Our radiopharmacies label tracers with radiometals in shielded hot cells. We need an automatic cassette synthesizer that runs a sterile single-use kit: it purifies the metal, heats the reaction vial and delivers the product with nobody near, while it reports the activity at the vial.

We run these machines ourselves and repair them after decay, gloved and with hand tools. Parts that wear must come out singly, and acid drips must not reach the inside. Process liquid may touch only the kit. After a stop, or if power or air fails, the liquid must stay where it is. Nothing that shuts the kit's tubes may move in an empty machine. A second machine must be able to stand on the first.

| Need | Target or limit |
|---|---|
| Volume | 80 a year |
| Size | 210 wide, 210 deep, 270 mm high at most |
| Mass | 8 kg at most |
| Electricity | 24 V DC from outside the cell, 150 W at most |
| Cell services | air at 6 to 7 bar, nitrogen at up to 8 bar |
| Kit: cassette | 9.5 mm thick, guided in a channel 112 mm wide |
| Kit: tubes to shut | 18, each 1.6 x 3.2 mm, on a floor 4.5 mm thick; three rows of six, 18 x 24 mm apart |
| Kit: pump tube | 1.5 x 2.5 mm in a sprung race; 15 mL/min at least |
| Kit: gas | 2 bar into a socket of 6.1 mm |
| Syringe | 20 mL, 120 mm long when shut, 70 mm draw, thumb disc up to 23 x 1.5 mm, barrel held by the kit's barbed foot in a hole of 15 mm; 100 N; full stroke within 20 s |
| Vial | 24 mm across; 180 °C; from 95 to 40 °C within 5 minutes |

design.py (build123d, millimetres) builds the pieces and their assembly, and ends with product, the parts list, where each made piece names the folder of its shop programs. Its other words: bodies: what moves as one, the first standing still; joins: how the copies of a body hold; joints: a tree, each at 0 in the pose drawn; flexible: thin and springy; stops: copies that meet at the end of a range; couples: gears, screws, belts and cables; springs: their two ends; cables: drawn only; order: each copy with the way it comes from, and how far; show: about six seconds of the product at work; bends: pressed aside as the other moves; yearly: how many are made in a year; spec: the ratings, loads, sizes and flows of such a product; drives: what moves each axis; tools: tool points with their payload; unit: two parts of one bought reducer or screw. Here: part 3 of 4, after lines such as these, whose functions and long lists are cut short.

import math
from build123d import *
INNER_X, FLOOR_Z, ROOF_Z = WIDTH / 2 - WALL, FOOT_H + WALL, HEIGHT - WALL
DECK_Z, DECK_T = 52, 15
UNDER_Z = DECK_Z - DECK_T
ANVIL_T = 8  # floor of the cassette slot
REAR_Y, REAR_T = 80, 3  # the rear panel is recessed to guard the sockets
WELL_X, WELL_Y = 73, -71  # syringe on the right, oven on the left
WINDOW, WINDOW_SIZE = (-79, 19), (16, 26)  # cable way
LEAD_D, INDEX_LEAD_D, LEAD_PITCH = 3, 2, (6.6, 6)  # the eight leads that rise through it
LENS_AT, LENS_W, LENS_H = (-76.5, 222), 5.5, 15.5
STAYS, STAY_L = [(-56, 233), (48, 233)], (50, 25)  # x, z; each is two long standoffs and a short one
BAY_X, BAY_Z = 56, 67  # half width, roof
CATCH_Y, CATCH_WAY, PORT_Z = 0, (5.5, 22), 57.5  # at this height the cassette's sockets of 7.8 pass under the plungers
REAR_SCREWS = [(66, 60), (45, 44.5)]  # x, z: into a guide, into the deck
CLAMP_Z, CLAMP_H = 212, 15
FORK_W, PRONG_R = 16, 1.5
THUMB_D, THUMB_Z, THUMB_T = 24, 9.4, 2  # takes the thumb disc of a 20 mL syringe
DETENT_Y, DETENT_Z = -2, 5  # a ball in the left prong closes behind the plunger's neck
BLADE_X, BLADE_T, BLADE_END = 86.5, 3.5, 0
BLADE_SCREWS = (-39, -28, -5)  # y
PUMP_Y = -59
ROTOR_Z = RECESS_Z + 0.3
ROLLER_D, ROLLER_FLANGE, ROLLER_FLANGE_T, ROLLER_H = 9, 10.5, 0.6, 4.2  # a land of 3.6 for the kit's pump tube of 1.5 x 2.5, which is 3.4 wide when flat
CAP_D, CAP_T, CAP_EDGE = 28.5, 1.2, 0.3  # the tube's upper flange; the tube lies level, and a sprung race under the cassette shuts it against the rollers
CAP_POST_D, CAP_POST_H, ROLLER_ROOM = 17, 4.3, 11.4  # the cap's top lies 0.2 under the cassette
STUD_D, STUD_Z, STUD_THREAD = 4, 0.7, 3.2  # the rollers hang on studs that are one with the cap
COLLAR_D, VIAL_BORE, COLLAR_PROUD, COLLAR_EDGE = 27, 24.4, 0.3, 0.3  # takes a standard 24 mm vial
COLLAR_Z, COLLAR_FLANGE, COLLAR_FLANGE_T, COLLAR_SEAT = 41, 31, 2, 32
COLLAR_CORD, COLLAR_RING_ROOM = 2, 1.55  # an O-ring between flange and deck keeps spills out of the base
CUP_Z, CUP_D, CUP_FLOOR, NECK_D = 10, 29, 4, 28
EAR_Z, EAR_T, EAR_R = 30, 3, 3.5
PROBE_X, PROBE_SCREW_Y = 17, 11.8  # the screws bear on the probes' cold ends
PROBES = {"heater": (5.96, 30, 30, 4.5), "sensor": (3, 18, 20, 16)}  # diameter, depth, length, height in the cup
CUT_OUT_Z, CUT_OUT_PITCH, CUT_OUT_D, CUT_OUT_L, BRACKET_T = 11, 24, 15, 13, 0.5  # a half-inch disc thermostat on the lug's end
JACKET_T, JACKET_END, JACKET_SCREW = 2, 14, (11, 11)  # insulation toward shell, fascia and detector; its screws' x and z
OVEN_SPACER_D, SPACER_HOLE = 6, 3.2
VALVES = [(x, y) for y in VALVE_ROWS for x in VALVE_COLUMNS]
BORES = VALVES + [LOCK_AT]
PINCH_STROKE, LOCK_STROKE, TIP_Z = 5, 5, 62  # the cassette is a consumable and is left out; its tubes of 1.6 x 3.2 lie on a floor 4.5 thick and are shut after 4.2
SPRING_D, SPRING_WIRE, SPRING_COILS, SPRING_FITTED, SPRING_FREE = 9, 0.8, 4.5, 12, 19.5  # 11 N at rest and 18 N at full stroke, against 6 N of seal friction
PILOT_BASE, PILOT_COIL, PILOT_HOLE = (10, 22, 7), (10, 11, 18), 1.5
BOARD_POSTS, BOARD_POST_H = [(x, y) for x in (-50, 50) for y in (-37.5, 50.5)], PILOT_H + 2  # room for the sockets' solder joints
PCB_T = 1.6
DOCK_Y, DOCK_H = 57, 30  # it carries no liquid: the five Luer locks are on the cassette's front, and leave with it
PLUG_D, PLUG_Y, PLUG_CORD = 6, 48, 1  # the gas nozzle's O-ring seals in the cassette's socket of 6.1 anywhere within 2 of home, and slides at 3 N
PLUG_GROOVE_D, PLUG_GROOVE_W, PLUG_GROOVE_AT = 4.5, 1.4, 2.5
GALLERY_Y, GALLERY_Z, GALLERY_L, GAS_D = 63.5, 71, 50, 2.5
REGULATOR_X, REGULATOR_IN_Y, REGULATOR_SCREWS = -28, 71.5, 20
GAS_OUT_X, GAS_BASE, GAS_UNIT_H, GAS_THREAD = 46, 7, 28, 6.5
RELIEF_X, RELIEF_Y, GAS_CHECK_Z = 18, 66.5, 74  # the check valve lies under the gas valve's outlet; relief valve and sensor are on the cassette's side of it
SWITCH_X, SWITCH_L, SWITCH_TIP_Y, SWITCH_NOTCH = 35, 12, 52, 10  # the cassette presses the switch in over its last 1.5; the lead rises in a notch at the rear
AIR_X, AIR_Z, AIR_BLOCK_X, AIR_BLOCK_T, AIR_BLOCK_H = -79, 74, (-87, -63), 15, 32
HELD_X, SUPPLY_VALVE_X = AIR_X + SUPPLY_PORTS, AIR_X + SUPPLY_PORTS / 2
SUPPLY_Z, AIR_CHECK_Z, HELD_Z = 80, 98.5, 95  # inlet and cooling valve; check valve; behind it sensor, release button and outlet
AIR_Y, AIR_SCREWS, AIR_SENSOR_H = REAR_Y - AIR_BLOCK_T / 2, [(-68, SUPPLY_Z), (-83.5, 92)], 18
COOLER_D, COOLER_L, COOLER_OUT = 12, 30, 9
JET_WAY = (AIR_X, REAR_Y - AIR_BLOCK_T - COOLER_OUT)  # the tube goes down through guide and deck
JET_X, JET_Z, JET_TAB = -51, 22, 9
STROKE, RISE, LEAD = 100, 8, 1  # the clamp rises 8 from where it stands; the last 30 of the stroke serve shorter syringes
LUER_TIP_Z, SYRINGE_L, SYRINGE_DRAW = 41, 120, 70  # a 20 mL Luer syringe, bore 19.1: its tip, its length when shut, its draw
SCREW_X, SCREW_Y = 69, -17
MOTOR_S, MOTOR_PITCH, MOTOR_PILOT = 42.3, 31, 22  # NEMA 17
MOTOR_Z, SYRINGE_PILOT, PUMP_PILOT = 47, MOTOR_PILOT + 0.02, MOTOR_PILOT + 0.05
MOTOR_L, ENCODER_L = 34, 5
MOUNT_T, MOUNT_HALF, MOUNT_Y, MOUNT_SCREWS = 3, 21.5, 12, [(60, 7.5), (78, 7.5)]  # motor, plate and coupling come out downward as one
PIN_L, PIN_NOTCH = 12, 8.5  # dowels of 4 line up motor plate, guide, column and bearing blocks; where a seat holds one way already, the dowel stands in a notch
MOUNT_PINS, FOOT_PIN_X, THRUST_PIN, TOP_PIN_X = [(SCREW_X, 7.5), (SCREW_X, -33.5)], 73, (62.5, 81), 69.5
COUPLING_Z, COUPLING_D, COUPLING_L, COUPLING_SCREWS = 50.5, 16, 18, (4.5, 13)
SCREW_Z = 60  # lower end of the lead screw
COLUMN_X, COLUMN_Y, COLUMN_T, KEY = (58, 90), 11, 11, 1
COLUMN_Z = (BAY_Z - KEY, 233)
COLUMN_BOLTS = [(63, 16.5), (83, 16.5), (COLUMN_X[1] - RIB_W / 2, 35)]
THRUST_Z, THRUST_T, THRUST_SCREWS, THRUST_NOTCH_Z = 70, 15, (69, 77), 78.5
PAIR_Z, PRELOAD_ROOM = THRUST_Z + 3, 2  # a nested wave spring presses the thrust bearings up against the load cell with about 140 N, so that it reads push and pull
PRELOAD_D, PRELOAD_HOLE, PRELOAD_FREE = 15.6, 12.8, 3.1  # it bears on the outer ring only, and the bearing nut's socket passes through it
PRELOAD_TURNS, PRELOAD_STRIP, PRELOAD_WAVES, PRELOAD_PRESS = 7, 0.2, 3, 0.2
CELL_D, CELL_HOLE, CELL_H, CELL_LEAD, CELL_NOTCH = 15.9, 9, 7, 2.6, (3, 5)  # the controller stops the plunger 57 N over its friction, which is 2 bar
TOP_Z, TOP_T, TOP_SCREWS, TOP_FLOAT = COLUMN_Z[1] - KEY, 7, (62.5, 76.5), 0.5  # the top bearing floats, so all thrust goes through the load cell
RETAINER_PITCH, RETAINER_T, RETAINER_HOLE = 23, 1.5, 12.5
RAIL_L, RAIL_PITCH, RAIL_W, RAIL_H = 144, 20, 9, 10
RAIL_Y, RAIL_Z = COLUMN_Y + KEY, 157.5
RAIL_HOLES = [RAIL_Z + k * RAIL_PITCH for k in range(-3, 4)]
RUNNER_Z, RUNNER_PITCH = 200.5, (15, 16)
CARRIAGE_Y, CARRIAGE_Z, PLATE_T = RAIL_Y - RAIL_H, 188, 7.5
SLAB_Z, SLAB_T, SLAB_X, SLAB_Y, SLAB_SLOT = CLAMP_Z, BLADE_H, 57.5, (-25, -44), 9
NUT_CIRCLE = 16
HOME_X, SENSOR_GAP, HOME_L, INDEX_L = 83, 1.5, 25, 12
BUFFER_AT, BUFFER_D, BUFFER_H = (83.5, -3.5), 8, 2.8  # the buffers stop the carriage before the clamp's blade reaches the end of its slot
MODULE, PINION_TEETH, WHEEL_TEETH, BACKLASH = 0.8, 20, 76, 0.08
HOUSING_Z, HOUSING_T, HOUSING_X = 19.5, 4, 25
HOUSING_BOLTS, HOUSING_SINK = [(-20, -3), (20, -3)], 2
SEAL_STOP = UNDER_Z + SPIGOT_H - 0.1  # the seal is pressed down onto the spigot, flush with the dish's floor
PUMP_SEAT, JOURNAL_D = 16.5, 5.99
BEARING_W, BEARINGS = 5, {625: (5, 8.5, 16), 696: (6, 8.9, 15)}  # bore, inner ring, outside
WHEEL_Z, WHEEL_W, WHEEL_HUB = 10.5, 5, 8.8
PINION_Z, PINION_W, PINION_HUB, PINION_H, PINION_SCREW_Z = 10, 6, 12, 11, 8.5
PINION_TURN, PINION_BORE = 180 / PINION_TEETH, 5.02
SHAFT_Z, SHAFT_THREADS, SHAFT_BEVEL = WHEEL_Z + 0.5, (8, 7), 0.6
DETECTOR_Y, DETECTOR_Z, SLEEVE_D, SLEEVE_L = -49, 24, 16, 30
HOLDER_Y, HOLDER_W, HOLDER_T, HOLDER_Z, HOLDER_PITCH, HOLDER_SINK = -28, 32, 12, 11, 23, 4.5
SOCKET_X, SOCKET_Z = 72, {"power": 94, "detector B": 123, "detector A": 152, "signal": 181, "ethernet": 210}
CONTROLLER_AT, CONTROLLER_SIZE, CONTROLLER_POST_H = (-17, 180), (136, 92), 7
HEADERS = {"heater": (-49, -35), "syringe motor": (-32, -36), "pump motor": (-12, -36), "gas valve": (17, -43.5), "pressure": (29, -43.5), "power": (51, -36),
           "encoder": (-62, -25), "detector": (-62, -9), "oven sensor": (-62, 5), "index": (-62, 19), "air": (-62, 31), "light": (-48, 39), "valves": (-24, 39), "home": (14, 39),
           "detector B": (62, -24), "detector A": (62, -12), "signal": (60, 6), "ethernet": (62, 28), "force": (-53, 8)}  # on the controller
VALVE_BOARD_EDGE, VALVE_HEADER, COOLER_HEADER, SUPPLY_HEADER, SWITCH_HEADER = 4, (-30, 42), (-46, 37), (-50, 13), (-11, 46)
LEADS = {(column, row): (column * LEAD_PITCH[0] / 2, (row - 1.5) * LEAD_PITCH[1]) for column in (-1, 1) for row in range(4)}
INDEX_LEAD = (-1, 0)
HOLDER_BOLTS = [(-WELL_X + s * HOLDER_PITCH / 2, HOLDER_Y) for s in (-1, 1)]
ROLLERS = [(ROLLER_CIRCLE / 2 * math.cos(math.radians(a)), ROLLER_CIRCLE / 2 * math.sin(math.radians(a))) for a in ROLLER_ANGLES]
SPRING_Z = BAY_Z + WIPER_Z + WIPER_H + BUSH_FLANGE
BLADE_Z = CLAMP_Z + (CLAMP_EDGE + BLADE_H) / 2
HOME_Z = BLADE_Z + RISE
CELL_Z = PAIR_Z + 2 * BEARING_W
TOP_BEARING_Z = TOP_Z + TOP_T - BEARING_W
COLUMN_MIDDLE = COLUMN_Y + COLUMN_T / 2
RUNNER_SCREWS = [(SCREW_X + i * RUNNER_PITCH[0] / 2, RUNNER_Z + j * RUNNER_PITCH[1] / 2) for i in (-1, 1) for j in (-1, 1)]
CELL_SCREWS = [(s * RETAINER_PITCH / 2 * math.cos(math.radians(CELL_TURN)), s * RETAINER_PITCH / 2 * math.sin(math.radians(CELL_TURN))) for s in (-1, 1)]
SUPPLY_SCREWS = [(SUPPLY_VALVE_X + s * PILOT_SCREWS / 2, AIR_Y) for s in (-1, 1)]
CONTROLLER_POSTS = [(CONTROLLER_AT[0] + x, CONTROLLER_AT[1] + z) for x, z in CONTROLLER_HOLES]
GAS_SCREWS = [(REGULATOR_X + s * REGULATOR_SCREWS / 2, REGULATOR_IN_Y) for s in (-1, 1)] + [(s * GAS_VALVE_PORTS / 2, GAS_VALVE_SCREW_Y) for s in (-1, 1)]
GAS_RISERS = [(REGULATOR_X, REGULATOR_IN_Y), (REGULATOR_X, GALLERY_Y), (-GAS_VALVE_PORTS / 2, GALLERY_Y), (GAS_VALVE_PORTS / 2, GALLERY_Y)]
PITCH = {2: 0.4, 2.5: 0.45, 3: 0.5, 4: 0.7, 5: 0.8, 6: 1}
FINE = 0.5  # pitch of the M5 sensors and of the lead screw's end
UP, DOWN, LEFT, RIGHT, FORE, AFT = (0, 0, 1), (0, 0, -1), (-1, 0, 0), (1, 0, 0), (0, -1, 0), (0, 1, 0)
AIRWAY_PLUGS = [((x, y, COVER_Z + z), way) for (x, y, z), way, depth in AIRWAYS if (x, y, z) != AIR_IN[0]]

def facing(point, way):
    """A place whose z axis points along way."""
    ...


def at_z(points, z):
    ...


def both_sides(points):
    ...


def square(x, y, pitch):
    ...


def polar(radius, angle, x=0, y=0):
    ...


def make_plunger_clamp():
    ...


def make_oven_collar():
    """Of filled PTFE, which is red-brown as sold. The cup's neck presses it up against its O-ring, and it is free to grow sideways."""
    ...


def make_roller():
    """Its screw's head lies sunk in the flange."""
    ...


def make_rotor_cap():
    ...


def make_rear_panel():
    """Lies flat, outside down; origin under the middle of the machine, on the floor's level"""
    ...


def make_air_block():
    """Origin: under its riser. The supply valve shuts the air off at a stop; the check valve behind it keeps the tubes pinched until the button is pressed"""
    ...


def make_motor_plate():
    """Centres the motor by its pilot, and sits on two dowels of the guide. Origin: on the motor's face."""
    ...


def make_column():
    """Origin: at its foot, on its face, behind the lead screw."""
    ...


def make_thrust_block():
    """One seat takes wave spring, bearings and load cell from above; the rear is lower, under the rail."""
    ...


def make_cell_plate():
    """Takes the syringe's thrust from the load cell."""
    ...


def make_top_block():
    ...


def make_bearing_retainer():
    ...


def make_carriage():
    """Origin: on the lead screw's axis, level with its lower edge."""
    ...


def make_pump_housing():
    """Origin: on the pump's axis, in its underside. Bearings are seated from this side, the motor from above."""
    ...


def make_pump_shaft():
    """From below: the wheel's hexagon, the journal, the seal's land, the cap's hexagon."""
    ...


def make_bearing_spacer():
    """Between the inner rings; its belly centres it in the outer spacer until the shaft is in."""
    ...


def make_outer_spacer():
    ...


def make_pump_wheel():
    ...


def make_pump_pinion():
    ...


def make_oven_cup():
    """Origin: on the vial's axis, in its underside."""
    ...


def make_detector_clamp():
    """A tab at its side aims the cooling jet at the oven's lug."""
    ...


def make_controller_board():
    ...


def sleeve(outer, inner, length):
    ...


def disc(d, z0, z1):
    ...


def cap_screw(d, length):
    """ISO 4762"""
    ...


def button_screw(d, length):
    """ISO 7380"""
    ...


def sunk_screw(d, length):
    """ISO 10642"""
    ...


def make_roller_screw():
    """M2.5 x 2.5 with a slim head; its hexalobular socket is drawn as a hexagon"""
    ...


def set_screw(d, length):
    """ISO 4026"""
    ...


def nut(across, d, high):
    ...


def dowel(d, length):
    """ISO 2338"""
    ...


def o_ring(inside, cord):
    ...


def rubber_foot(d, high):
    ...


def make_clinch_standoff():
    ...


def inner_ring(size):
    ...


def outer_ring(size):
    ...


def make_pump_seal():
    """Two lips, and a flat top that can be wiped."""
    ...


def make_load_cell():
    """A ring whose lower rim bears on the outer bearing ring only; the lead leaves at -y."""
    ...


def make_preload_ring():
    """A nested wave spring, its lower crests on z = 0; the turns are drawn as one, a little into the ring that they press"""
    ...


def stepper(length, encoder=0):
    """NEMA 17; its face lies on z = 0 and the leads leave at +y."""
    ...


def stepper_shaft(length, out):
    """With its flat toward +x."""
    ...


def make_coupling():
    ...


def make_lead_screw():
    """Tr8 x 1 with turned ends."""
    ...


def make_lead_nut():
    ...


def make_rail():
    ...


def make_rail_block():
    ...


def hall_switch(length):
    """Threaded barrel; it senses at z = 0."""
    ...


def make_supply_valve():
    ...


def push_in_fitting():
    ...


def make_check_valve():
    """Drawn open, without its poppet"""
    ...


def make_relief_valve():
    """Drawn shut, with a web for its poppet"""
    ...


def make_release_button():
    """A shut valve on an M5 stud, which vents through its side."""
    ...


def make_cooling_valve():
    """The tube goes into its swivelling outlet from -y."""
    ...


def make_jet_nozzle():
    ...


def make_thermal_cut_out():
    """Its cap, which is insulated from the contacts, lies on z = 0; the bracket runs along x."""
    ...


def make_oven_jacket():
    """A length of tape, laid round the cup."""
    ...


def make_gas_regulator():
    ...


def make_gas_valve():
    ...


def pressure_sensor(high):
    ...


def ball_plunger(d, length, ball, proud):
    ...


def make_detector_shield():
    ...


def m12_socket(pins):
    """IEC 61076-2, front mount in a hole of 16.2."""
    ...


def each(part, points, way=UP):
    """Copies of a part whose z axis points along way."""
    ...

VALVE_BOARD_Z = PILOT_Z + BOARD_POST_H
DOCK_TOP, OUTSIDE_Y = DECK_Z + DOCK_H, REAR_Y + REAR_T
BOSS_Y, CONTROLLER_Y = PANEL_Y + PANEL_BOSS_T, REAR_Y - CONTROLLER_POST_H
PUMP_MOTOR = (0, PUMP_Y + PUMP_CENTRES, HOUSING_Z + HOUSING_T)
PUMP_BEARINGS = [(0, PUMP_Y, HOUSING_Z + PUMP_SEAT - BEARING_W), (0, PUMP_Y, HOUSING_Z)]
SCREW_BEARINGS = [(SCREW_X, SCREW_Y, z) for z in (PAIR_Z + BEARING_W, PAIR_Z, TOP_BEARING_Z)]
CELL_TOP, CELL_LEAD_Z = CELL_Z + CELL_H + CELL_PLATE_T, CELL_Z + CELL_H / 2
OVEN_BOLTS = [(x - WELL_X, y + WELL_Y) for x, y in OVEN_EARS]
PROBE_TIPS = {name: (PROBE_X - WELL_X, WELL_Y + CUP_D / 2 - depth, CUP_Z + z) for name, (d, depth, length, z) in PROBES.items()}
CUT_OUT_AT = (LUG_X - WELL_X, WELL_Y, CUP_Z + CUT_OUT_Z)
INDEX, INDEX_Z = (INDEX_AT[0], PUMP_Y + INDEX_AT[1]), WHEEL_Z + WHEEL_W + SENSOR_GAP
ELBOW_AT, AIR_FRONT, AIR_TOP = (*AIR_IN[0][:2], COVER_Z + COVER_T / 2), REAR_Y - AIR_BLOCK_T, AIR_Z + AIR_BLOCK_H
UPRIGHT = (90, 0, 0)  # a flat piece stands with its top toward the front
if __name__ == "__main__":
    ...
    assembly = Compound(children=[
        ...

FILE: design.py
        facing((GAS_OUT_X, PLUG_Y + PLUG_GROOVE_AT, PORT_Z), AFT) * o_ring(PLUG_GROOVE_D, PLUG_CORD),  # Plug seal-1
        *[facing((s * (BAY_X - 0.3), GALLERY_Y, GALLERY_Z), (s, 0, 0)) * set_screw(5, 5) for s in (-1, 1)],  # Gallery plug
        Location((REGULATOR_X, GALLERY_Y, DOCK_TOP)) * make_gas_regulator(),  # Gas regulator-1
        Location((0, GALLERY_Y, DOCK_TOP)) * make_gas_valve(),  # Gas valve-1
        *each(cap_screw(3, 12), at_z(GAS_SCREWS, DOCK_TOP + GAS_BASE)),  # Gas unit screw
        Location((GAS_OUT_X, GALLERY_Y, DOCK_TOP)) * pressure_sensor(GAS_UNIT_H),  # Pressure sensor-1
        facing((RELIEF_X, RELIEF_Y, GALLERY_Z), AFT) * make_relief_valve(),  # Relief valve-1
        facing((RELIEF_X, REAR_Y, GALLERY_Z), AFT) * push_in_fitting(),  # Gas vent-1
        *each(make_check_valve(), [(*GAS_RISERS[-1], GAS_CHECK_Z), (HELD_X, AIR_Y, AIR_CHECK_Z)]),  # Check valve

        Location((SCREW_X, SCREW_Y, MOTOR_Z)) * stepper(MOTOR_L, ENCODER_L),  # Syringe motor-1
        Location((SCREW_X, SCREW_Y, MOTOR_Z)) * stepper_shaft(MOTOR_L, 12),  # Syringe motor shaft-1
        Location((SCREW_X, SCREW_Y, MOTOR_Z)) * make_motor_plate(),  # Motor plate-1
        *each(sunk_screw(3, 6), at_z(square(SCREW_X, SCREW_Y, MOTOR_PITCH), MOTOR_Z + MOUNT_T)),  # Syringe motor screw
        *each(cap_screw(3, 12), at_z(MOUNT_SCREWS, MOTOR_Z), DOWN),  # Motor plate screw
        Location((SCREW_X, SCREW_Y, COUPLING_Z)) * make_coupling(),  # Coupling-1
        *each(set_screw(3, 6), [(SCREW_X + flat + 6, SCREW_Y, COUPLING_Z + z) for flat, z in zip((2, 1.5), COUPLING_SCREWS)], RIGHT),  # Coupling screw
        Location((SCREW_X, COLUMN_Y, COLUMN_Z[0])) * make_column(),  # Column-1
        *each(dowel(4, PIN_L), at_z(MOUNT_PINS, MOTOR_Z + 0.5) + [(x, COLUMN_MIDDLE, z - PIN_L / 2) for x, z in zip((FOOT_PIN_X, TOP_PIN_X), COLUMN_Z)]),  # Drive dowel
        facing((THRUST_PIN[0], RAIL_Y - PIN_L / 2, THRUST_PIN[1]), AFT) * dowel(4, PIN_L),  # Thrust dowel-1
        *each(cap_screw(4, 30), at_z(COLUMN_BOLTS, DECK_Z - ANVIL_T), DOWN),  # Column bolt
        Location((SCREW_X, RAIL_Y, RAIL_Z), UPRIGHT) * make_rail(),  # Rail-1
        *each(cap_screw(3, 8), [(SCREW_X, RAIL_Y - 3, z) for z in RAIL_HOLES], FORE),  # Rail screw
        Location((SCREW_X, RAIL_Y, RUNNER_Z), UPRIGHT) * make_rail_block(),  # Rail block-1
        Location((SCREW_X, SCREW_Y, CARRIAGE_Z)) * make_carriage(),  # Carriage-1
        *each(cap_screw(3, 10), [(x, CARRIAGE_Y - PLATE_T, z) for x, z in RUNNER_SCREWS], FORE),  # Carriage screw
        facing((HOME_X, CARRIAGE_Y, BLADE_Z), FORE) * disc(4, 0, 2),  # Home magnet-1
        facing((HOME_X, CARRIAGE_Y + SENSOR_GAP, HOME_Z), AFT) * hall_switch(HOME_L),  # Home switch-1
        facing((HOME_X, COLUMN_Y + COLUMN_T, HOME_Z), AFT) * nut(8, 5, 2.5),  # Sensor nut-1
        Location((SCREW_X, SCREW_Y, SCREW_Z)) * make_lead_screw(),  # Lead screw-1
        Location((SCREW_X, SCREW_Y, SLAB_Z)) * make_lead_nut(),  # Lead nut-1
        *each(button_screw(3, 12), [(SCREW_X + s * NUT_CIRCLE / 2, SCREW_Y, SLAB_Z + SLAB_T) for s in (-1, 1)]),  # Nut screw
        Location((SCREW_X, SCREW_Y, THRUST_Z)) * make_thrust_block(),  # Thrust block-1
        *each(cap_screw(4, 16), [(x, COLUMN_Y + COLUMN_T, THRUST_Z + THRUST_T / 2) for x in THRUST_SCREWS], AFT),  # Thrust block screw
        *each(outer_ring(625), SCREW_BEARINGS),  # Screw bearing outer
        *each(inner_ring(625), SCREW_BEARINGS),  # Screw bearing inner
        facing((SCREW_X, SCREW_Y, PAIR_Z), DOWN) * nut(8, 5, 2.5),  # Bearing nut-1
        Location((SCREW_X, SCREW_Y, PAIR_Z - PRELOAD_ROOM)) * make_preload_ring(),  # Preload ring-1
        Location((SCREW_X, SCREW_Y, CELL_Z)) * make_load_cell(),  # Load cell-1
        Location((SCREW_X, SCREW_Y, CELL_Z + CELL_H)) * make_cell_plate(),  # Cell plate-1
        *each(sunk_screw(3, 10), [(SCREW_X + x, SCREW_Y + y, CELL_TOP) for x, y in CELL_SCREWS]),  # Cell plate screw
        Location((SCREW_X, SCREW_Y, TOP_Z)) * make_top_block(),  # Top block-1
        *each(sunk_screw(3, 12), [(x, COLUMN_MIDDLE, TOP_Z + TOP_T) for x in TOP_SCREWS]),  # Top block screw
        facing((*BUFFER_AT, CELL_TOP), DOWN) * rubber_foot(BUFFER_D, BUFFER_H),  # Buffer-1
        Location((*BUFFER_AT, TOP_Z)) * rubber_foot(BUFFER_D, BUFFER_H),  # Buffer-2
        Location((WELL_X, WELL_Y, CLAMP_Z)) * make_plunger_clamp(),  # Plunger clamp-1
        facing((WELL_X - FORK_W / 2, WELL_Y + DETENT_Y, CLAMP_Z + DETENT_Z), RIGHT) * ball_plunger(4, 6, 2.5, 0.8),  # Clamp detent-1
        *each(sunk_screw(3, 10), [(BLADE_X + BLADE_T, y, BLADE_Z) for y in BLADE_SCREWS], RIGHT),  # Clamp screw

        Location((0, PUMP_Y, HOUSING_Z)) * make_pump_housing(),  # Pump housing-1
        *each(cap_screw(3, 20), [(x, PUMP_Y + y, HOUSING_Z + HOUSING_SINK) for x, y in HOUSING_BOLTS], DOWN),  # Housing bolt
        Location(PUMP_MOTOR, (0, 180, 0)) * stepper(20),  # Pump motor-1
        Location(PUMP_MOTOR, PINION_TURN) * Rot(180, 0, 0) * stepper_shaft(20, 13.5),  # Pump motor shaft-1
        *each(cap_screw(3, 8), at_z(square(*PUMP_MOTOR[:2], MOTOR_PITCH), HOUSING_Z), DOWN),  # Pump motor screw
        Location((*PUMP_MOTOR[:2], PINION_Z), PINION_TURN) * make_pump_pinion(),  # Pump pinion-1
        facing((*polar(PINION_HUB / 2, PINION_TURN, *PUMP_MOTOR[:2]), PINION_Z + PINION_SCREW_Z), (*polar(1, PINION_TURN), 0)) * set_screw(3, 4),  # Pinion screw-1

        *each(outer_ring(696), PUMP_BEARINGS),  # Pump bearing outer
        *each(inner_ring(696), PUMP_BEARINGS),  # Pump bearing inner
        Location((0, PUMP_Y, HOUSING_Z - RETAINER_T)) * make_bearing_retainer(),  # Bearing retainer-1
        *each(button_screw(3, 6), both_sides([(RETAINER_PITCH / 2, PUMP_Y, HOUSING_Z - RETAINER_T)]), DOWN),  # Retainer screw
        Location((0, PUMP_Y, HOUSING_Z + BEARING_W)) * make_bearing_spacer(),  # Bearing spacer-1
        Location((0, PUMP_Y, HOUSING_Z + BEARING_W)) * make_outer_spacer(),  # Outer spacer-1
        Location((0, PUMP_Y, SEAL_STOP)) * make_pump_seal(),  # Pump seal-1
        Location((0, PUMP_Y, SHAFT_Z)) * make_pump_shaft(),  # Pump shaft-1
        Location((0, PUMP_Y, WHEEL_Z)) * make_pump_wheel(),  # Pump wheel-1
        Location((0, PUMP_Y, WHEEL_Z - 0.5)) * sleeve(7, 3.2, 0.5),  # Wheel washer-1
        facing((0, PUMP_Y, WHEEL_Z - 0.5), DOWN) * button_screw(3, 8),  # Wheel screw-1
        Location((*INDEX, WHEEL_Z + WHEEL_W - 2)) * disc(4, 0, 2),  # Index magnet-1
        Location((*INDEX, INDEX_Z)) * hall_switch(INDEX_L),  # Index sensor-1
        Location((*INDEX, HOUSING_Z + HOUSING_T)) * nut(8, 5, 2.5),  # Sensor nut-2
        Location((0, PUMP_Y, ROTOR_Z)) * make_rotor_cap(),  # Rotor cap-1
        *each(make_roller(), [(x, PUMP_Y + y, ROTOR_Z) for x, y in ROLLERS]),  # Roller
        *each(make_roller_screw(), [(x, PUMP_Y + y, ROTOR_Z + STUD_Z) for x, y in ROLLERS], DOWN),  # Roller screw
        Location((0, PUMP_Y, ROTOR_Z + CAP_POST_H + CAP_T)) * sunk_screw(3, 8),  # Rotor screw-1

        Location((-WELL_X, WELL_Y, COLLAR_Z)) * make_oven_collar(),  # Oven collar-1
        Location((-WELL_X, WELL_Y, COLLAR_Z + COLLAR_FLANGE_T + COLLAR_RING_ROOM / 2)) * o_ring(COLLAR_D, COLLAR_CORD),  # Collar seal-1
        Location((-WELL_X, WELL_Y, CUP_Z)) * make_oven_cup(),  # Oven cup-1
        *each(sleeve(OVEN_SPACER_D, SPACER_HOLE, UNDER_Z - EAR_Z - EAR_T), at_z(OVEN_BOLTS, EAR_Z + EAR_T)),  # Oven spacer
        *each(cap_screw(3, 12), at_z(OVEN_BOLTS, EAR_Z), DOWN),  # Oven screw
        facing(PROBE_TIPS["heater"], AFT) * disc(PROBES["heater"][0], 0, PROBES["heater"][2]),  # Heater-1
        Plane(CUT_OUT_AT, AFT, RIGHT).location * make_thermal_cut_out(),  # Thermal cut-out-1
        *each(button_screw(3, 6), [(CUT_OUT_AT[0] + BRACKET_T, WELL_Y + s * CUT_OUT_PITCH / 2, CUT_OUT_AT[2]) for s in (-1, 1)], RIGHT),  # Cut-out screw
        Location((-WELL_X, WELL_Y, CUP_Z)) * make_oven_jacket(),  # Oven jacket-1
        *[facing((JACKET_SCREW[0] - WELL_X, WELL_Y + s * (CUP_D / 2 + JACKET_T), CUP_Z + JACKET_SCREW[1]), (0, s, 0)) * button_screw(3, 6) for s in (-1, 1)],  # Jacket screw
        facing(PROBE_TIPS["sensor"], AFT) * disc(PROBES["sensor"][0], 0, PROBES["sensor"][2]),  # Oven sensor-1
        *each(set_screw(3, 6), [(PROBE_X - WELL_X + d / 2 + 6, WELL_Y + PROBE_SCREW_Y, CUP_Z + z) for d, depth, length, z in PROBES.values()], RIGHT),  # Probe screw
        Location((-WELL_X, HOLDER_Y, HOLDER_Z)) * make_detector_clamp(),  # Detector clamp-1
        *each(cap_screw(3, 35), at_z(HOLDER_BOLTS, HOLDER_Z + HOLDER_SINK), DOWN),  # Detector bolt
        facing((-WELL_X, DETECTOR_Y, DETECTOR_Z), AFT) * make_detector_shield(),  # Detector shield-1
        facing((-WELL_X, DETECTOR_Y, DETECTOR_Z), AFT) * disc(10, 4, SLEEVE_L + 6),  # Radiation detector-1
        facing((-WELL_X, HOLDER_Y, DETECTOR_Z - SLEEVE_D / 2 - 4), DOWN) * set_screw(3, 4),  # Detector screw-1
        facing((JET_X, HOLDER_Y - HOLDER_T / 2, JET_Z), FORE) * make_jet_nozzle(),  # Jet nozzle-1
        facing((JET_X, HOLDER_Y + HOLDER_T / 2, JET_Z), AFT) * push_in_fitting(),  # Air fitting-1

        Location((0, OUTSIDE_Y, 0), UPRIGHT) * make_rear_panel(),  # Rear panel-1
        *each(button_screw(4, 10), [(x, OUTSIDE_Y, z) for x, z in both_sides(REAR_SCREWS)], AFT),  # Rear screw
        *each(button_screw(3, 8), [(x, OUTSIDE_Y, z) for x, z in STAYS], AFT),  # Stay screw
        *each(make_clinch_standoff(), [(x, OUTSIDE_Y, z) for x, z in CONTROLLER_POSTS], FORE),  # Clinch standoff
        Location((CONTROLLER_AT[0], CONTROLLER_Y, CONTROLLER_AT[1]), UPRIGHT) * make_controller_board(),  # Controller board-1
        *each(button_screw(3, 6), [(x, CONTROLLER_Y - PCB_T, z) for x, z in CONTROLLER_POSTS], FORE),  # Controller screw
        facing((SOCKET_X, OUTSIDE_Y, SOCKET_Z["power"]), AFT) * m12_socket(4),  # Power socket-1
        facing((SOCKET_X, OUTSIDE_Y, SOCKET_Z["ethernet"]), AFT) * m12_socket(4),  # Ethernet socket-1
        facing((SOCKET_X, OUTSIDE_Y, SOCKET_Z["signal"]), AFT) * m12_socket(12),  # Signal socket-1
        *each(m12_socket(3), [(SOCKET_X, OUTSIDE_Y, SOCKET_Z[name]) for name in ("detector A", "detector B")], AFT),  # Detector socket
        *each(nut(19, 16, 3), [(SOCKET_X, REAR_Y, z) for z in SOCKET_Z.values()], FORE),  # Socket nut
        Location((AIR_X, AIR_Y, AIR_Z)) * make_air_block(),  # Air block-1
        *each(button_screw(3, 8), [(x, OUTSIDE_Y, z) for x, z in AIR_SCREWS], AFT),  # Air block screw
        facing((AIR_X, REAR_Y, SUPPLY_Z), AFT) * push_in_fitting(),  # Air fitting-2
        facing((HELD_X, AIR_FRONT, HELD_Z), FORE) * push_in_fitting(),  # Air fitting-3
        facing((HELD_X, REAR_Y, HELD_Z), AFT) * make_release_button(),  # Release button-1
        Location((AIR_X, AIR_FRONT, SUPPLY_Z), UPRIGHT) * make_cooling_valve(),  # Cooling valve-1
        facing((AIR_BLOCK_X[1], AIR_Y, HELD_Z), RIGHT) * pressure_sensor(AIR_SENSOR_H),  # Air sensor-1
        Location((SUPPLY_VALVE_X, AIR_Y, AIR_TOP), 90) * make_supply_valve(),  # Supply valve-1
        *each(cap_screw(2, 10), at_z(SUPPLY_SCREWS, AIR_TOP + PILOT_BASE[2])),  # Supply valve screw
    ])


def made(name, material, finish, **more):
    return {name: {"folder": name.lower().replace(" ", "_"), "material": material, "finish": finish, **more}}


def bought(what, material, finish, grams, *threads):
    return {"bought": what, "material": material, "finish": finish, "grams": grams, "threads": list(threads)}


def thread(male, d, pitch, start, end):
    """start and end are points, or heights on the z axis."""
    point = lambda p: list(p) if isinstance(p, tuple) else [0, 0, p]
    return {"male": male, "d": d, "pitch": pitch, "from": point(start), "to": point(end)}


def hex_standoff(d, length, stud, grams):
    return bought(f"male-female hexagon standoff M{d} x {length} + {stud}, brass", "brass", "nickel", grams,
                  thread(True, d, PITCH[d], 0, -stud), thread(False, d, PITCH[d], length, length - stud - 2))


def copies(name, numbers):
    return [f"{name}-{n}" for n in (range(1, numbers + 1) if isinstance(numbers, int) else numbers)]


def put(names, way=None, travel=30):
    step = {"put": [names] if isinstance(names, str) else names}
    return {**step, "from": list(way), "travel": travel} if way else step


def group(name, *steps):
    return {"group": name, "steps": list(steps)}


def cable(d, finish, *corners_):
    """A fixed run through these corners, each rounded to a little over three diameters."""
    points, through = [Vector(p) for p in corners_], []
    ways = [(b - a).normalized() for a, b in zip(points, points[1:])]
    stations = [(points[0], ways[0])]
    for corner, come, go in zip(points[1:], ways, ways[1:]):
        back = 3.3 * d * math.tan(math.radians(come.get_angle(go)) / 2)
        stations += [(corner - come * back, come), (corner + go * back, go)]
    for point, way in stations + [(points[-1], ways[-1])]:
        through.append(["frame", [round(v, 2) for v in point], [round(v, 3) for v in way]])
    return {"d": d, "finish": finish, "through": through}


def header(name, y=CONTROLLER_Y - PCB_T - 8):
    """A point on the axis of one of the controller's plugs."""
    return (CONTROLLER_AT[0] + HEADERS[name][0], y, CONTROLLER_AT[1] + HEADERS[name][1])


def riser(name, column, row, low, *start):
    """From under the deck, up through the window and back to a plug."""
    x, y = WINDOW[0] + LEADS[column, row][0], WINDOW[1] + LEADS[column, row][1]
    plug = header(name)
    turn = [(plug[0], 42, plug[2])] if plug[0] > x + 15 else []
    return (*start, (x, y, low), (x, y, plug[2]), *turn, plug)


def from_socket(name, y):
    return ((SOCKET_X, OUTSIDE_Y - 19, SOCKET_Z[name]), (SOCKET_X, y, SOCKET_Z[name]), header(name, y), header(name))


def from_probe(name, x, z, row, column):
    tip, length = PROBE_TIPS[name], PROBES[name][2]
    return ((tip[0], tip[1] + length, tip[2]), (tip[0], -48, tip[2]), (x, -37, z), (x, WINDOW[1] + LEADS[column, row][1], z))


WHITE, BLACK, BRIGHT = "#f0efed paint", "#252322 anodised aluminium", "stainless steel"
AL, SHEET_AL = "aluminium 6061-T6", "aluminium 5052-H32"
PLUNGERS = copies("Pinch plunger", len(VALVES)) + ["Lock pin-1"]
PISTONS = [f"valve {n + 1}" for n in range(len(VALVES))] + ["cassette lock"]
STROKES = [PINCH_STROKE] * len(VALVES) + [LOCK_STROKE]
COUNT = len(BORES)
MOTOR_THREADS = [thread(False, 3, 0.5, (x, y, 0), (x, y, -4.5)) for x, y in square(0, 0, MOTOR_PITCH)]
SYRINGE_MOTOR = "NEMA stepper motor 17, 42 x 34, D shaft 5 x 12, 0.26 N m, 1.3 A, with magnetic encoder"  # both motors are ordered with short shafts
PUMP_STEPPER = "NEMA stepper motor 17, 42 x 20, D shaft 5 x 13.5, 0.14 N m, 1 A"
LEAD_SCREW = "lead screw Tr8 x 1 with turned ends and bronze nut with a flatted flange"
RAIL = f"profile rail and carriage miniature 9, long, {RAIL_L} long, 2.55 kN"
DETECTOR = "CsI and PIN diode radiation detector with amplifier, 5 V, in a tungsten collimator"
LOCKED = {"Pump shaft-1": ["Wheel screw-1", "Rotor screw-1"], "Pump pinion-1": ["Pinion screw-1"], "Coupling-1": copies("Coupling screw", 2), "Lead screw-1": ["Bearing nut-1"],
          "Syringe motor-1": copies("Syringe motor screw", 4), "Pump motor-1": copies("Pump motor screw", 4),
          "Rail block-1": copies("Carriage screw", 4), "Lead nut-1": copies("Nut screw", 2), "Carriage-1": copies("Clamp screw", 3), "Rotor cap-1": copies("Roller screw", 3)}
SHUT = LUER_TIP_Z + SYRINGE_L - (CLAMP_Z + THUMB_Z + THUMB_T)  # where the 20 mL syringe is empty
PLUG_TOP = VALVE_BOARD_Z + PCB_T + 8
SOCKET_THREAD, M5_STUD = thread(True, 16, 1.5, -15, 0), thread(True, 5, 0.8, 0, -4)
STANDARD = {
    "ISO10642 M4x12": ["Base screw"], "ISO10642 M3x6": ["Syringe motor screw"], "ISO10642 M3x10": ["Clamp screw", "Cell plate screw"], "ISO10642 M3x12": ["Top block screw"],
    "ISO4762 M4x16": ["Tie screw", "Block screw", "Thrust block screw"], "ISO4762 M4x20": ["Cover screw"], "ISO4762 M4x25": ["Long tie screw"], "ISO4762 M4x30": ["Column bolt"],
    "ISO4762 M3x10": ["Carriage screw"], "ISO4762 M3x8": ["Rail screw", "Pump motor screw"], "ISO4762 M3x12": ["Gas unit screw", "Motor plate screw"],
    "ISO4762 M3x20": ["Housing bolt"], "ISO4762 M3x35": ["Panel bolt", "Detector bolt"], "ISO4762 M2x10": ["Pilot screw", "Supply valve screw"],
    "ISO7380 M3x6": ["Light board screw", "Valve board screw", "Retainer screw", "Controller screw", "Cut-out screw", "Jacket screw"], "ISO7380 M3x8": ["Wheel screw", "Stay screw", "Air block screw"],
    "ISO7380 M3x12": ["Nut screw"], "ISO7380 M4x10": ["Rear screw"],
    "ISO4026 M3x4": ["Pinion screw", "Detector screw"], "ISO4026 M3x6": ["Coupling screw", "Probe screw"], "ISO4026 M5x5": ["Gallery plug"], "ISO4026 M6x6": ["Airway plug"],
    "ISO4035 M5x0.5": ["Bearing nut", "Sensor nut"],  # of this standard's outer sizes, with a fine thread that it doesn't list
    "ISO7089 M3": ["Wheel washer"], "ISO2338 4x28": ["Dowel"], "ISO2338 4x12": ["Drive dowel", "Thrust dowel"], "STANDOFF M3x10": ["Clinch standoff"],
    "BEARING 625": ["Screw bearing outer", "Screw bearing inner"], "BEARING 696": ["Pump bearing outer", "Pump bearing inner"],
    "ORING 5x1": ["Rod wiper"], "ORING 7x1.5": ["Piston seal"], "ORING 11x1.5": ["Cylinder seal"],
    "MAGNET 4x2": ["Home magnet", "Index magnet"], "FOOT 10x3": ["Foot"], "FOOT 8x2.8": ["Buffer"]}

product = {
    "name": "Automatic radiotracer synthesizer",
    "yearly": 80,
    "pieces": {
        **made("Right shell", SHEET_AL, WHITE), **made("Left shell", SHEET_AL, WHITE), **made("Base plate", SHEET_AL, WHITE), **made("Fascia", AL, WHITE),
        **made("Front panel", AL, "#a9a6a2 anodised aluminium"), **made("Rear panel", SHEET_AL, "#a9a6a2 anodised aluminium"),
        **made("Status lens", "acrylic", "#aaf06e plastic"), **made("Lip strip", "foam", "black foam"), **made("Cable grommet", "rubber EPDM", "black rubber"),
        **made("Deck", AL, BLACK), **made("Left guide", AL, BLACK), **made("Right guide", AL, BLACK), **made("Dock", AL, BLACK),
        **made("Valve block", AL, BLACK), **made("Valve cover", AL, "anodised aluminium"), **made("Air block", AL, "anodised aluminium"),
        **made("Pinch plunger", "stainless steel 316", BRIGHT), **made("Lock pin", "stainless steel 316", BRIGHT),  # from cold-drawn bar, which yields at 380 MPa
        **made("Guide bush", "acetal (POM)", "white plastic"), **made("Return spring", "stainless steel 304", BRIGHT),  # spring-hard wire, 1.4310
        **made("Column", AL, BLACK), **made("Thrust block", AL, BLACK), **made("Top block", AL, BLACK), **made("Carriage", AL, BLACK), **made("Motor plate", AL, "aluminium"),
        **made("Bearing retainer", "stainless steel 304", BRIGHT), **made("Plunger clamp", "aluminium 7075-T6", "#3c3d40 anodised aluminium"),
        **made("Pump housing", AL, "anodised aluminium"), **made("Pump shaft", "stainless steel 316", BRIGHT), **made("Bearing spacer", "stainless steel 303", BRIGHT),
        **made("Outer spacer", "stainless steel 303", BRIGHT),
        **made("Pump wheel", "brass C360", "brass"), **made("Pump pinion", "stainless steel 303", BRIGHT),
        **made("Well cup", AL, BLACK), **made("Rotor cap", "stainless steel 316", "#252322 blackened steel"), **made("Roller", "acetal (POM)", "#e4dccb plastic"),
        **made("Oven cup", AL, "aluminium"), **made("Oven collar", "PTFE", "#a8483a plastic"),  # a filled grade
        **made("Detector clamp", AL, "anodised aluminium"),
        **made("Controller board", "FR4", "green"), **made("Valve board", "FR4", "green"), **made("Light board", "FR4", "green"),
        **made("Cell plate", SHEET_AL, "aluminium"), **made("Side gasket", "foam", "white foam"), **made("Slot seal", "foam", "black foam"),  # closed-cell silicone sponge
        **{name: {"bought": size} for size, names in STANDARD.items() for name in names},
        "Side screw": {"bought": "ISO10642 M4x12", "finish": BRIGHT}, "Rotor screw": {"bought": "ISO10642 M3x8", "material": "stainless steel 316", "finish": BRIGHT},
        "Roller screw": bought("slim-head screw M2.5 x 2.5, head 5 x 0.6, stainless A4", "stainless steel 316", BRIGHT, 0.2, thread(True, 2.5, PITCH[2.5], 0, -2.5)),
        "Fascia seal": bought("closed-cell silicone sponge tape 3 x 0.75, self-adhesive", "foam", "black foam", 0.2),
        "Post": hex_standoff(4, UNDER_Z - FLOOR_Z, 8, 11), "Board post": hex_standoff(3, BOARD_POST_H, 6, 5),
        "Stay": hex_standoff(3, STAY_L[0], 6, 11), "Stay end": hex_standoff(3, STAY_L[1], 6, 5),
        "Cassette catch": bought("ball plunger M5 x 12 with thread-locking patch, slot, stainless, 6 to 12 N", "stainless steel 303", BRIGHT, 1.5, thread(True, 5, 0.8, -12, 0)),
        "Clamp detent": bought("short ball plunger M4 x 6 with thread-locking patch, slot, blackened stainless, 4 to 8 N", "stainless steel 303", "black steel", 0.5, thread(True, 4, 0.7, -6, 0)),
        "Shell shim": bought("nylon shim washer 4.3 x 8 x 0.5", "nylon PA6", "black plastic", 0.02),
        "Plug seal": {"bought": "ORING 4.5x1", "material": "rubber FKM"}, "Collar seal": {"bought": "ORING 27x2", "material": "rubber FKM"},
        "Pilot valve": bought("3/2 latching solenoid pilot valve, 10 mm, set and reset coils, with face seal and three plug pins, 24 V 0.55 W for 30 ms, 8 bar", "PBT-GF30", "black plastic", 10),
        "Pilot socket": bought("bottom-entry pin socket, 3 contacts at 2.54, for pins of 0.7, 3 A", "brass", "black plastic", 0.15),
        "Air elbow": bought("push-in elbow M6, 4 mm tube, swivelling, 10 bar", "brass", "nickel", 5.5, thread(True, 6, 1, 0, -4)),
        **{name: bought("compact push-in fitting M5, 4 mm tube, 10 bar", "brass", "nickel", 3.5, M5_STUD) for name in ("Gas inlet", "Gas vent", "Air fitting")},  # the vent goes to the cell's waste-gas line
        "Supply valve": bought("3/2 solenoid valve, 10 mm, spring return, shut and venting at rest, with face seal and leads, orifice 1, 24 V 1 W, 8 bar", "PBT-GF30", "black plastic", 11),
        "Cassette switch": bought("sealed plunger switch M5 x 12, open at rest, closes after 0.5 of 2.5 travel, 2 N, 30 V 0.1 A, 2-core lead", "stainless steel 303", BRIGHT, 2.5, thread(True, 5, 0.8, 0, -SWITCH_L)),
        "Load cell": bought("through-hole load cell 16 x 9 x 7, 500 N, bridge 1 kohm, 1.5 mV/V, screened 4-core lead", "stainless steel 304", BRIGHT, 6),
        "Preload ring": {**bought(f"nested wave spring washer for bearing 625, {PRELOAD_D} x {PRELOAD_HOLE}, {PRELOAD_TURNS} turns of {PRELOAD_STRIP}, {PRELOAD_FREE} free, 147 N/mm, 140 N",
                                  "spring steel", "bright steel", 0.7), "flexible": True},
        "Check valve": bought("press-in cartridge check valve 4 x 7, orifice 0.8, FKM seat, opens at 0.1 bar, 10 bar", "PP", "white plastic", 0.1),
        "Release button": bought("push-button vent valve M5, orifice 2.5, shut at rest, 10 bar", "brass", "nickel", 5, M5_STUD),
        "Air sensor": bought("pressure sensor M5, 0 to 10 bar, 5 V, 0.5 to 4.5 V out", "stainless steel 316", BRIGHT, 10, M5_STUD),
        "Cooling valve": bought("2/2 miniature solenoid valve, M5 stud, swivelling 4 mm push-in outlet, orifice 1.2, closed at rest, 24 V 2 W, 8 bar", "stainless steel 303", BRIGHT, 22, M5_STUD),
        "Jet nozzle": bought("air jet nozzle M5, orifice 1", "brass", "nickel", 2.3, M5_STUD),
        "Relief valve": bought("press-in cartridge relief valve 4 x 7, orifice 1.5, FKM seat, opens at 2.3 bar, 10 bar", "PP", "white plastic", 0.1),
        "Gas nozzle": bought("quick-connect plug 6 with O-ring groove, M5 stud", "stainless steel 316", BRIGHT, 2, thread(True, 5, 0.8, 0, 3.5)),
        "Gas regulator": bought("miniature manifold pressure regulator with face seals, 8 bar in, fixed at 2.2 bar out", "aluminium", "aluminium", 20),  # the gas valve sets the working pressure
        "Gas valve": bought("miniature proportional solenoid valve with face seals, closed at rest, 24 V 2 W", "stainless steel 303", BRIGHT, 35),
        "Pressure sensor": bought("pressure sensor M5, 0 to 2.5 bar, 5 V, 0.5 to 4.5 V out", "stainless steel 316", BRIGHT, 14, M5_STUD),
        "Syringe motor": bought(SYRINGE_MOTOR, "laminated steel", "black paint", 223, *MOTOR_THREADS),
        "Syringe motor shaft": bought(SYRINGE_MOTOR, "stainless steel 303", "ground steel", 7),
        "Pump motor": bought(PUMP_STEPPER, "laminated steel", "black paint", 130, *MOTOR_THREADS),
        "Pump motor shaft": bought(PUMP_STEPPER, "stainless steel 303", "ground steel", 5),
        "Coupling": bought("flexible beam coupling 16 x 18, bores 5 and 4, 0.5 N m", "aluminium", "aluminium", 8,
                           *[thread(False, 3, 0.5, (COUPLING_D / 2, 0, z), (2, 0, z)) for z in COUPLING_SCREWS]),
        "Lead screw": bought(LEAD_SCREW, "stainless steel 304", "rolled steel", 52, thread(True, 8, LEAD, CELL_Z - SCREW_Z, TOP_BEARING_Z - SCREW_Z),
                             thread(True, 5, FINE, COUPLING_Z + COUPLING_L + 0.5 - SCREW_Z, PAIR_Z + 1 - SCREW_Z)),
        "Lead nut": bought(LEAD_SCREW, "bronze", "brass", 8, thread(False, 8, LEAD, -15, 0),
                           *[thread(False, 3, 0.5, (s * NUT_CIRCLE / 2, 0, 0), (s * NUT_CIRCLE / 2, 0, -3.5)) for s in (-1, 1)]),
        "Rail": bought(RAIL, "bearing steel", "ground steel", 55),
        "Rail block": bought(RAIL, "bearing steel", "ground steel", 26,
                             *[thread(False, 3, 0.5, (x - SCREW_X, z - RUNNER_Z, RAIL_H), (x - SCREW_X, z - RUNNER_Z, RAIL_H - 3)) for x, z in RUNNER_SCREWS]),
        **{name: bought(f"Hall switch in a threaded barrel M5 x 0.5 x {length}, 5 V, open collector, 3-core cable", "stainless steel 303", BRIGHT, grams, thread(True, 5, FINE, 0, length))
           for name, length, grams in (("Home switch", HOME_L, 3), ("Index sensor", INDEX_L, 1.5))},
        "Pump seal": bought("rotary double-lip seal 8 x 12 x 3, FKM", "rubber FKM", "black rubber", 0.4),
        "Oven spacer": bought("steatite spacer 6 x 3.2 x 4", "ceramic", "white ceramic", 0.2),
        "Oven screw": {"bought": "ISO4762 M3x12", "finish": BRIGHT},  # stainless, which leads a third of the heat that steel does
        "Heater": bought("cartridge heater 6 x 30, 24 V 80 W", "stainless steel 304", BRIGHT, 5),
        "Thermal cut-out": bought("bimetal disc thermostat, half inch, ceramic, insulated cap, with bracket and side leads, opens at 230 C, 10 A", "ceramic", "white ceramic", 6),
        "Oven jacket": bought("silica aerogel insulating tape 2 x 20, to 650 C", "glass fibre", "white fabric", 0.6),
        "Oven sensor": bought("Pt1000 temperature sensor 3 x 20, to 250 C", "stainless steel 316", BRIGHT, 1),
        "Detector shield": bought(DETECTOR, "tungsten", "dark grey steel", 70), "Radiation detector": bought(DETECTOR, "aluminium", "aluminium", 9),
        "Power socket": bought("DC power inlet socket, circular connector M12 T, 4 pins, panel, front mount, 63 V, 12 A", "brass", "nickel", 21, SOCKET_THREAD),
        "Ethernet socket": bought("circular connector M12 D, 4 pins, panel, front mount, Ethernet", "brass", "nickel", 21, SOCKET_THREAD),
        "Signal socket": bought("circular connector M12 A, 12 pins, panel, front mount, 30 V, 1.5 A", "brass", "nickel", 21, SOCKET_THREAD),
        "Detector socket": bought("circular connector M12 A, 3 pins, panel, front mount, 250 V, 4 A", "brass", "nickel", 21, SOCKET_THREAD),
        "Socket nut": bought("panel nut M16 x 1.5, 19 across flats", "brass", "nickel", 2.8, thread(False, 16, 1.5, 0, 3))},
    "bodies": {
        "frame": ["Deck-1"],
        "carriage": ["Carriage-1", "Rail block-1", "Lead nut-1", "Plunger clamp-1", "Clamp detent-1", "Home magnet-1", *copies("Carriage screw", 4), *copies("Nut screw", 2), *copies("Clamp screw", 3)],
        "lead screw": ["Lead screw-1", "Coupling-1", "Syringe motor shaft-1", "Bearing nut-1", *copies("Coupling screw", 2), *copies("Screw bearing inner", 3)],
        "pump rotor": ["Pump shaft-1", "Pump wheel-1", "Wheel washer-1", "Wheel screw-1", "Index magnet-1", "Bearing spacer-1", "Rotor cap-1", "Rotor screw-1",
                       *copies("Roller screw", 3), *copies("Pump bearing inner", 2)],
        "pump pinion": ["Pump pinion-1", "Pump motor shaft-1", "Pinion screw-1"],
        **{f"roller {n}": [f"Roller-{n}"] for n in (1, 2, 3)},
        **{body: [pin, f"Piston seal-{n + 1}"] for n, (body, pin) in enumerate(zip(PISTONS, PLUNGERS))}},
    "joins": [
        ["Right shell-1", "Left shell-1", "weld"], ["Status lens-1", "Front panel-1", "glue"], ["Lip strip-1", "Front panel-1", "glue"],
        ["Buffer-1", "Cell plate-1", "glue"], ["Buffer-2", "Top block-1", "glue"], ["Home magnet-1", "Carriage-1", "glue"], ["Index magnet-1", "Pump wheel-1", "glue"],
        *[[name, "Pump housing-1", "press"] for name in copies("Pump bearing outer", 2)], ["Cable grommet-1", "Left guide-1", "press"],
        ["Pump seal-1", "Deck-1", "press"], ["Screw bearing inner-3", "Lead screw-1", "press"],  # the seal's rubber and the j5 journal are oversize as sold, and drawn nominal
        *[[name, "Dock-1", "glue"] for name in copies("Gallery plug", 2)], *[[name, "Valve cover-1", "glue"] for name in copies("Airway plug", len(AIRWAY_PLUGS))],  # thread sealant
        ["Check valve-1", "Dock-1", "press"], ["Check valve-2", "Air block-1", "press"], ["Relief valve-1", "Dock-1", "press"],
        ["Well cup-1", "Deck-1", "glue"], ["Fascia seal-1", "Fascia-1", "glue"], ["Slot seal-1", "Dock-1", "glue"], *[[name, "Deck-1", "glue"] for name in copies("Side gasket", 2)],
        *[[name, held, "glue"] for name, held in zip(copies("Shell shim", 4), ("Deck-1", "Left guide-1", "Deck-1", "Right guide-1"))],
        *[[name, held, "glue"] for held, names in LOCKED.items() for name in names],  # thread lock that a key can undo
        *[[name, "Base plate-1", "glue"] for name in copies("Foot", 4)], *[[name, "Deck-1", "press"] for name in copies("Dowel", 2)],
        *[[name, "Right guide-1", "press"] for name in copies("Drive dowel", 3)], ["Drive dowel-4", "Top block-1", "press"], ["Thrust dowel-1", "Column-1", "press"],
        *[[name, "Rear panel-1", "press"] for name in copies("Clinch standoff", 6)],  # clinched after anodising; their sunken heads aren't drawn
        *[[name, "Valve block-1", "rests"] for name in copies("Guide bush", COUNT)],  # its spring presses each on the bore's floor with 11 N or more
        *[[name, "Valve board-1", "solder"] for name in copies("Pilot socket", COUNT)]],
    "joints": [
        {"name": "syringe", "type": "slide", "on": "frame", "moves": "carriage", "at": [SCREW_X, RAIL_Y - RAIL_H / 2, RUNNER_Z], "axis": [0, 0, 1], "range": [RISE - STROKE, RISE]},
        {"name": "syringe screw", "type": "hinge", "on": "frame", "moves": "lead screw", "at": [SCREW_X, SCREW_Y, PAIR_Z + BEARING_W], "axis": [0, 0, 1]},
        {"name": "pump", "type": "hinge", "on": "frame", "moves": "pump rotor", "at": [0, PUMP_Y, HOUSING_Z + PUMP_SEAT / 2], "axis": [0, 0, 1]},
        {"name": "pump motor", "type": "hinge", "on": "frame", "moves": "pump pinion", "at": list(PUMP_MOTOR), "axis": [0, 0, 1]},
        *[{"name": f"roller {n + 1}", "type": "hinge", "on": "pump rotor", "moves": f"roller {n + 1}", "at": [x, PUMP_Y + y, ROTOR_Z + ROLLER_H / 2], "axis": [0, 0, 1]}
          for n, (x, y) in enumerate(ROLLERS)],
        *[{"name": body, "type": "slide", "on": "frame", "moves": body, "at": [x, y, SPRING_Z], "axis": [0, 0, -1], "range": [0, stroke]}
          for body, (x, y), stroke in zip(PISTONS, BORES, STROKES)]],
    "stops": [stop for n, (body, pin, stroke) in enumerate(zip(PISTONS, PLUNGERS, STROKES)) for stop in (
        {"joint": body, "at": 0, "between": [pin, "Valve cover-1"]}, {"joint": body, "at": stroke, "between": [pin, f"Guide bush-{n + 1}"]})],
    "couples": [
        {"follows": "syringe screw", "drive": "syringe", "ratio": -360 / LEAD, "between": ["Lead screw-1", "Lead nut-1"], "unit": True},
        {"follows": "pump motor", "drive": "pump", "ratio": -WHEEL_TEETH / PINION_TEETH, "between": ["Pump pinion-1", "Pump wheel-1"]}],
    "bends": [["Lip strip-1", "Plunger clamp-1"]],  # the foam is drawn unsqueezed
    "springs": [{"copy": f"Return spring-{n + 1}", "from": ["frame", [x, y, SPRING_Z]], "to": [body, [x, y, SPRING_Z + SPRING_FITTED]]}
                for n, (body, (x, y)) in enumerate(zip(PISTONS, BORES))],
    "drives": [
        {"joint": "syringe", "by": ["Syringe motor-1", "Syringe motor shaft-1"], "rated": 100, "peak": 200, "speed": 5},
        {"joint": "pump", "by": ["Pump motor-1", "Pump motor shaft-1"], "rated": 0.2, "peak": 0.35, "speed": 1080},  # 0.12 mL a turn: 21 mL/min
        *[{"joint": body, "by": ["Valve block-1", pin], "rated": 23, "peak": 31, "speed": 50} for body, pin in zip(PISTONS, PLUNGERS)]],  # bore 10 at 6 and 7 bar, less spring and seals; the spring alone drives it back
    "tools": [{"on": "Plunger clamp-1", "at": [WELL_X, WELL_Y, CLAMP_Z + THUMB_Z], "payload_kg": 0.1}],
    # Rails. 24 V, 5.3 A: from the 100-240 V, 200 W supply outside the cell, by the power socket and a 7 A fuse.
    #   24 V switched, 4.8 A: through a 12 A stop relay, which the stop loop (signal socket) and the watchdog hold in, and then a MOSFET,
    #   which the stop loop alone holds on and which starts softly after the relay has closed. The microcontroller reads loop and rail.
    #   5 V, 1 A: step-down module. 3.3 V, 0.3 A: linear regulator.
    # Syringe motor 1.3 A and pump motor 1 A: a TMC2226 each, on switched 24 V behind a MOSFET of its own; cables "syringe motor" and "pump motor".
    #   The switch on the hot cell's door (signal socket) holds on the syringe motor's MOSFET, and the cassette switch the pump motor's.
    # Heater 3.3 A: MOSFET, on switched 24 V, in series with the thermal cut-out; two cables to the "heater" plug.
    # Gas valve 85 mA: MOSFET, on switched 24 V behind a 0.2 A PTC; cable "gas valve".
    # Pilot valves, pulses of 19 x 23 mA, supply valve 42 mA and cooling valve 85 mA: five TPIC6B595 on the valve board, on switched 24 V behind a 0.5 A PTC;
    #   cable "valves", and the two valves' own to that board. A stop or a power cut shuts the supply valve, and so the air to all 19 cylinders.
    #   The pilots latch and the check valve holds, so no plunger moves and the liquid stays shut in; one press of the release button vents them all for good.
    # Cassette switch, by its cable to the valve board: holds on a MOSFET that feeds the pilots and the supply valve, so no plunger comes down in an empty slot.
    #   Through cable "valves" that rail also holds on the pump motor's MOSFET, so no roller turns there either.
    #   The microcontroller reads the rail by the same cable, and resets all pilots before it opens the supply valve.
    # Load cell on 3.3 V: an INA333 on the controller, cable "force"; the syringe motor stops at 2 bar, and where the plunger bottoms.
    # Encoder, home switch, index sensor, pressure sensor, air sensor and three detectors on 5 V, oven sensor on 3.3 V: inputs of the
    #   microcontroller, by the cables of those names. Under 5.5 bar of air in a run it drops the stop relay. Status light on 5 V: cable "light". No axis has a brake.
    "cables": [
        cable(3, "black rubber", *riser("syringe motor", 1, 1, 18, (SCREW_X, SCREW_Y + MOTOR_S / 2 + 2, 18), (SCREW_X, 16, 18))),
        cable(3, "grey plastic", *riser("encoder", -1, 3, 10.5, (SCREW_X, SCREW_Y + 15, 10.5), (SCREW_X, 28, 10.5))),
        cable(3, "black rubber", *riser("pump motor", 1, 0, 27, (0, PUMP_MOTOR[1] + MOTOR_S / 2 + 2, 38.5), (0, 15, 38.5), (-30, 10, 27))),
        cable(INDEX_LEAD_D, "grey plastic", *riser("index", *INDEX_LEAD, 35.7, (*INDEX, INDEX_Z + INDEX_L), (*INDEX, 35.7), (-31, INDEX[1], 35.7), (-31, -12, 35.7))),
        cable(3, "white silicone", *riser("heater", 1, 3, 14.5, *from_probe("heater", JET_X, 14.5, 3, 1))),
        cable(3, "white silicone", *riser("heater", 1, 2, 30, (-37, WELL_Y + CUT_OUT_D / 2, 21), (-37, -59, 21), (-30.5, -52, 21), (-30.5, 22, 22.5))),
        cable(3, "red silicone", *riser("oven sensor", -1, 1, 31, *from_probe("sensor", -52, 31, 1, -1))),
        cable(3, "grey plastic", *riser("detector", -1, 2, DETECTOR_Z, (-WELL_X, DETECTOR_Y + SLEEVE_L + 6, DETECTOR_Z), (-WELL_X, -8, DETECTOR_Z), (WINDOW[0] - LEAD_PITCH[0] / 2, 6, DETECTOR_Z))),
        cable(3, "grey plastic", (HOME_X, CARRIAGE_Y + SENSOR_GAP + HOME_L, HOME_Z), (HOME_X, 40, HOME_Z), header("home", 40), header("home")),
        cable(2, "grey plastic", (SCREW_X, SCREW_Y - CELL_D / 2 - 4, CELL_LEAD_Z), (SCREW_X, -47, CELL_LEAD_Z), (header("force")[0], -47, CELL_LEAD_Z), header("force", -47), header("force")),
        cable(2.5, "grey plastic", (LENS_AT[0], BOSS_Y + PCB_T + 6, LENS_AT[1]), (LENS_AT[0], -20, LENS_AT[1]), header("light", 40), header("light")),
        cable(4, "grey plastic", (*VALVE_HEADER, PLUG_TOP), (*VALVE_HEADER, 165), header("valves", VALVE_HEADER[1]), header("valves")),
        cable(2, "red plastic", (0, GALLERY_Y + 4, DOCK_TOP + GAS_UNIT_H), header("gas valve", GALLERY_Y + 4)),
        cable(2, "grey plastic", (GAS_OUT_X, GALLERY_Y + 4, DOCK_TOP + GAS_UNIT_H), (GAS_OUT_X, GALLERY_Y + 4, 120), (header("pressure")[0], GALLERY_Y + 4, 124), header("pressure", GALLERY_Y + 4)),
        cable(4.5, "black rubber", (SOCKET_X, OUTSIDE_Y - 19, SOCKET_Z["power"]), (SOCKET_X, 36, SOCKET_Z["power"]), (SOCKET_X, 36, header("power")[2]), header("power", 36), header("power")),
        cable(3, "grey plastic", *from_socket("detector A", 48)), cable(3, "grey plastic", *from_socket("detector B", 48)),
        cable(4, "grey plastic", *from_socket("signal", 44)), cable(3.5, "green plastic", *from_socket("ethernet", 46)),
        cable(2, "grey plastic", (AIR_BLOCK_X[1] + AIR_SENSOR_H, AIR_Y, HELD_Z), (-38, AIR_Y, HELD_Z), (-38, AIR_Y, 116), (-88, 48, 116), (-88, 48, header("air")[2]), header("air", 54), header("air")),

        cable(2, "red plastic", (SUPPLY_VALVE_X, AIR_Y - PILOT_COIL[0] / 2, 127), (SUPPLY_VALVE_X, 56, 127), (-64, SUPPLY_HEADER[1], 127), (-64, SUPPLY_HEADER[1], 150), (*SUPPLY_HEADER, 150), (*SUPPLY_HEADER, PLUG_TOP)),
        cable(2, "grey plastic", (SWITCH_X, DOCK_Y + SWITCH_L, PORT_Z), (SWITCH_X, 77, PORT_Z), (SWITCH_X, 77, 114), (22, 59.5, 114), (SWITCH_HEADER[0], 59.5, 114), (SWITCH_HEADER[0], 59.5, 148),
              (*SWITCH_HEADER, 148), (*SWITCH_HEADER, PLUG_TOP)),
        cable(2, "red plastic", (AIR_X + COOLER_D / 2, 40, SUPPLY_Z), (-62, COOLER_HEADER[1], SUPPLY_Z), (-62, COOLER_HEADER[1], 150), (*COOLER_HEADER, 150), (*COOLER_HEADER, PLUG_TOP)),
        cable(4, "blue plastic", *[(ELBOW_AT[0] - 12, y, ELBOW_AT[2]) for y in (ELBOW_AT[1] + 4, 29)], (HELD_X, 45, HELD_Z), (HELD_X, AIR_FRONT - 3, HELD_Z)),  # no cable, but the air tube
        cable(4, "blue plastic", (*JET_WAY, SUPPLY_Z - 3), (*JET_WAY, JET_Z), (JET_X, JET_WAY[1], JET_Z), (JET_X, HOLDER_Y + HOLDER_T / 2 + 3, JET_Z))],  # the cooling air's tube
    "order": [
        put("Deck-1"), put(copies("Dowel", 2), UP), put("Well cup-1", UP),
        group("right guide", put("Right guide-1"), put(copies("Drive dowel", 2), DOWN), put("Drive dowel-3", UP)),
        put("Left guide-1", UP), put("@right guide", UP), put(copies("Long tie screw", 2) + copies("Tie screw", 3), DOWN, 40),
        put("Cassette catch-1", LEFT, 45), put("Cassette catch-2", RIGHT, 45),
        group("dock", put("Dock-1"), put("Gallery plug-1", LEFT), put("Gallery plug-2", RIGHT), put("Relief valve-1", AFT), put(["Gas inlet-1", "Gas vent-1"], AFT),
              put("Cassette switch-1", FORE), put("Gas nozzle-1", FORE), put("Plug seal-1", FORE, 10), put("Slot seal-1", FORE),
              put("Check valve-1", UP), put(["Gas regulator-1", "Gas valve-1", "Pressure sensor-1"], UP), put(copies("Gas unit screw", 4), UP)),
        put("@dock", UP, 40), put(copies("Long tie screw", (3, 4)), DOWN, 40),
        *[group(f"piston {n + 1}", put(pin), put(f"Piston seal-{n + 1}", UP, 15)) for n, pin in enumerate(PLUNGERS)],
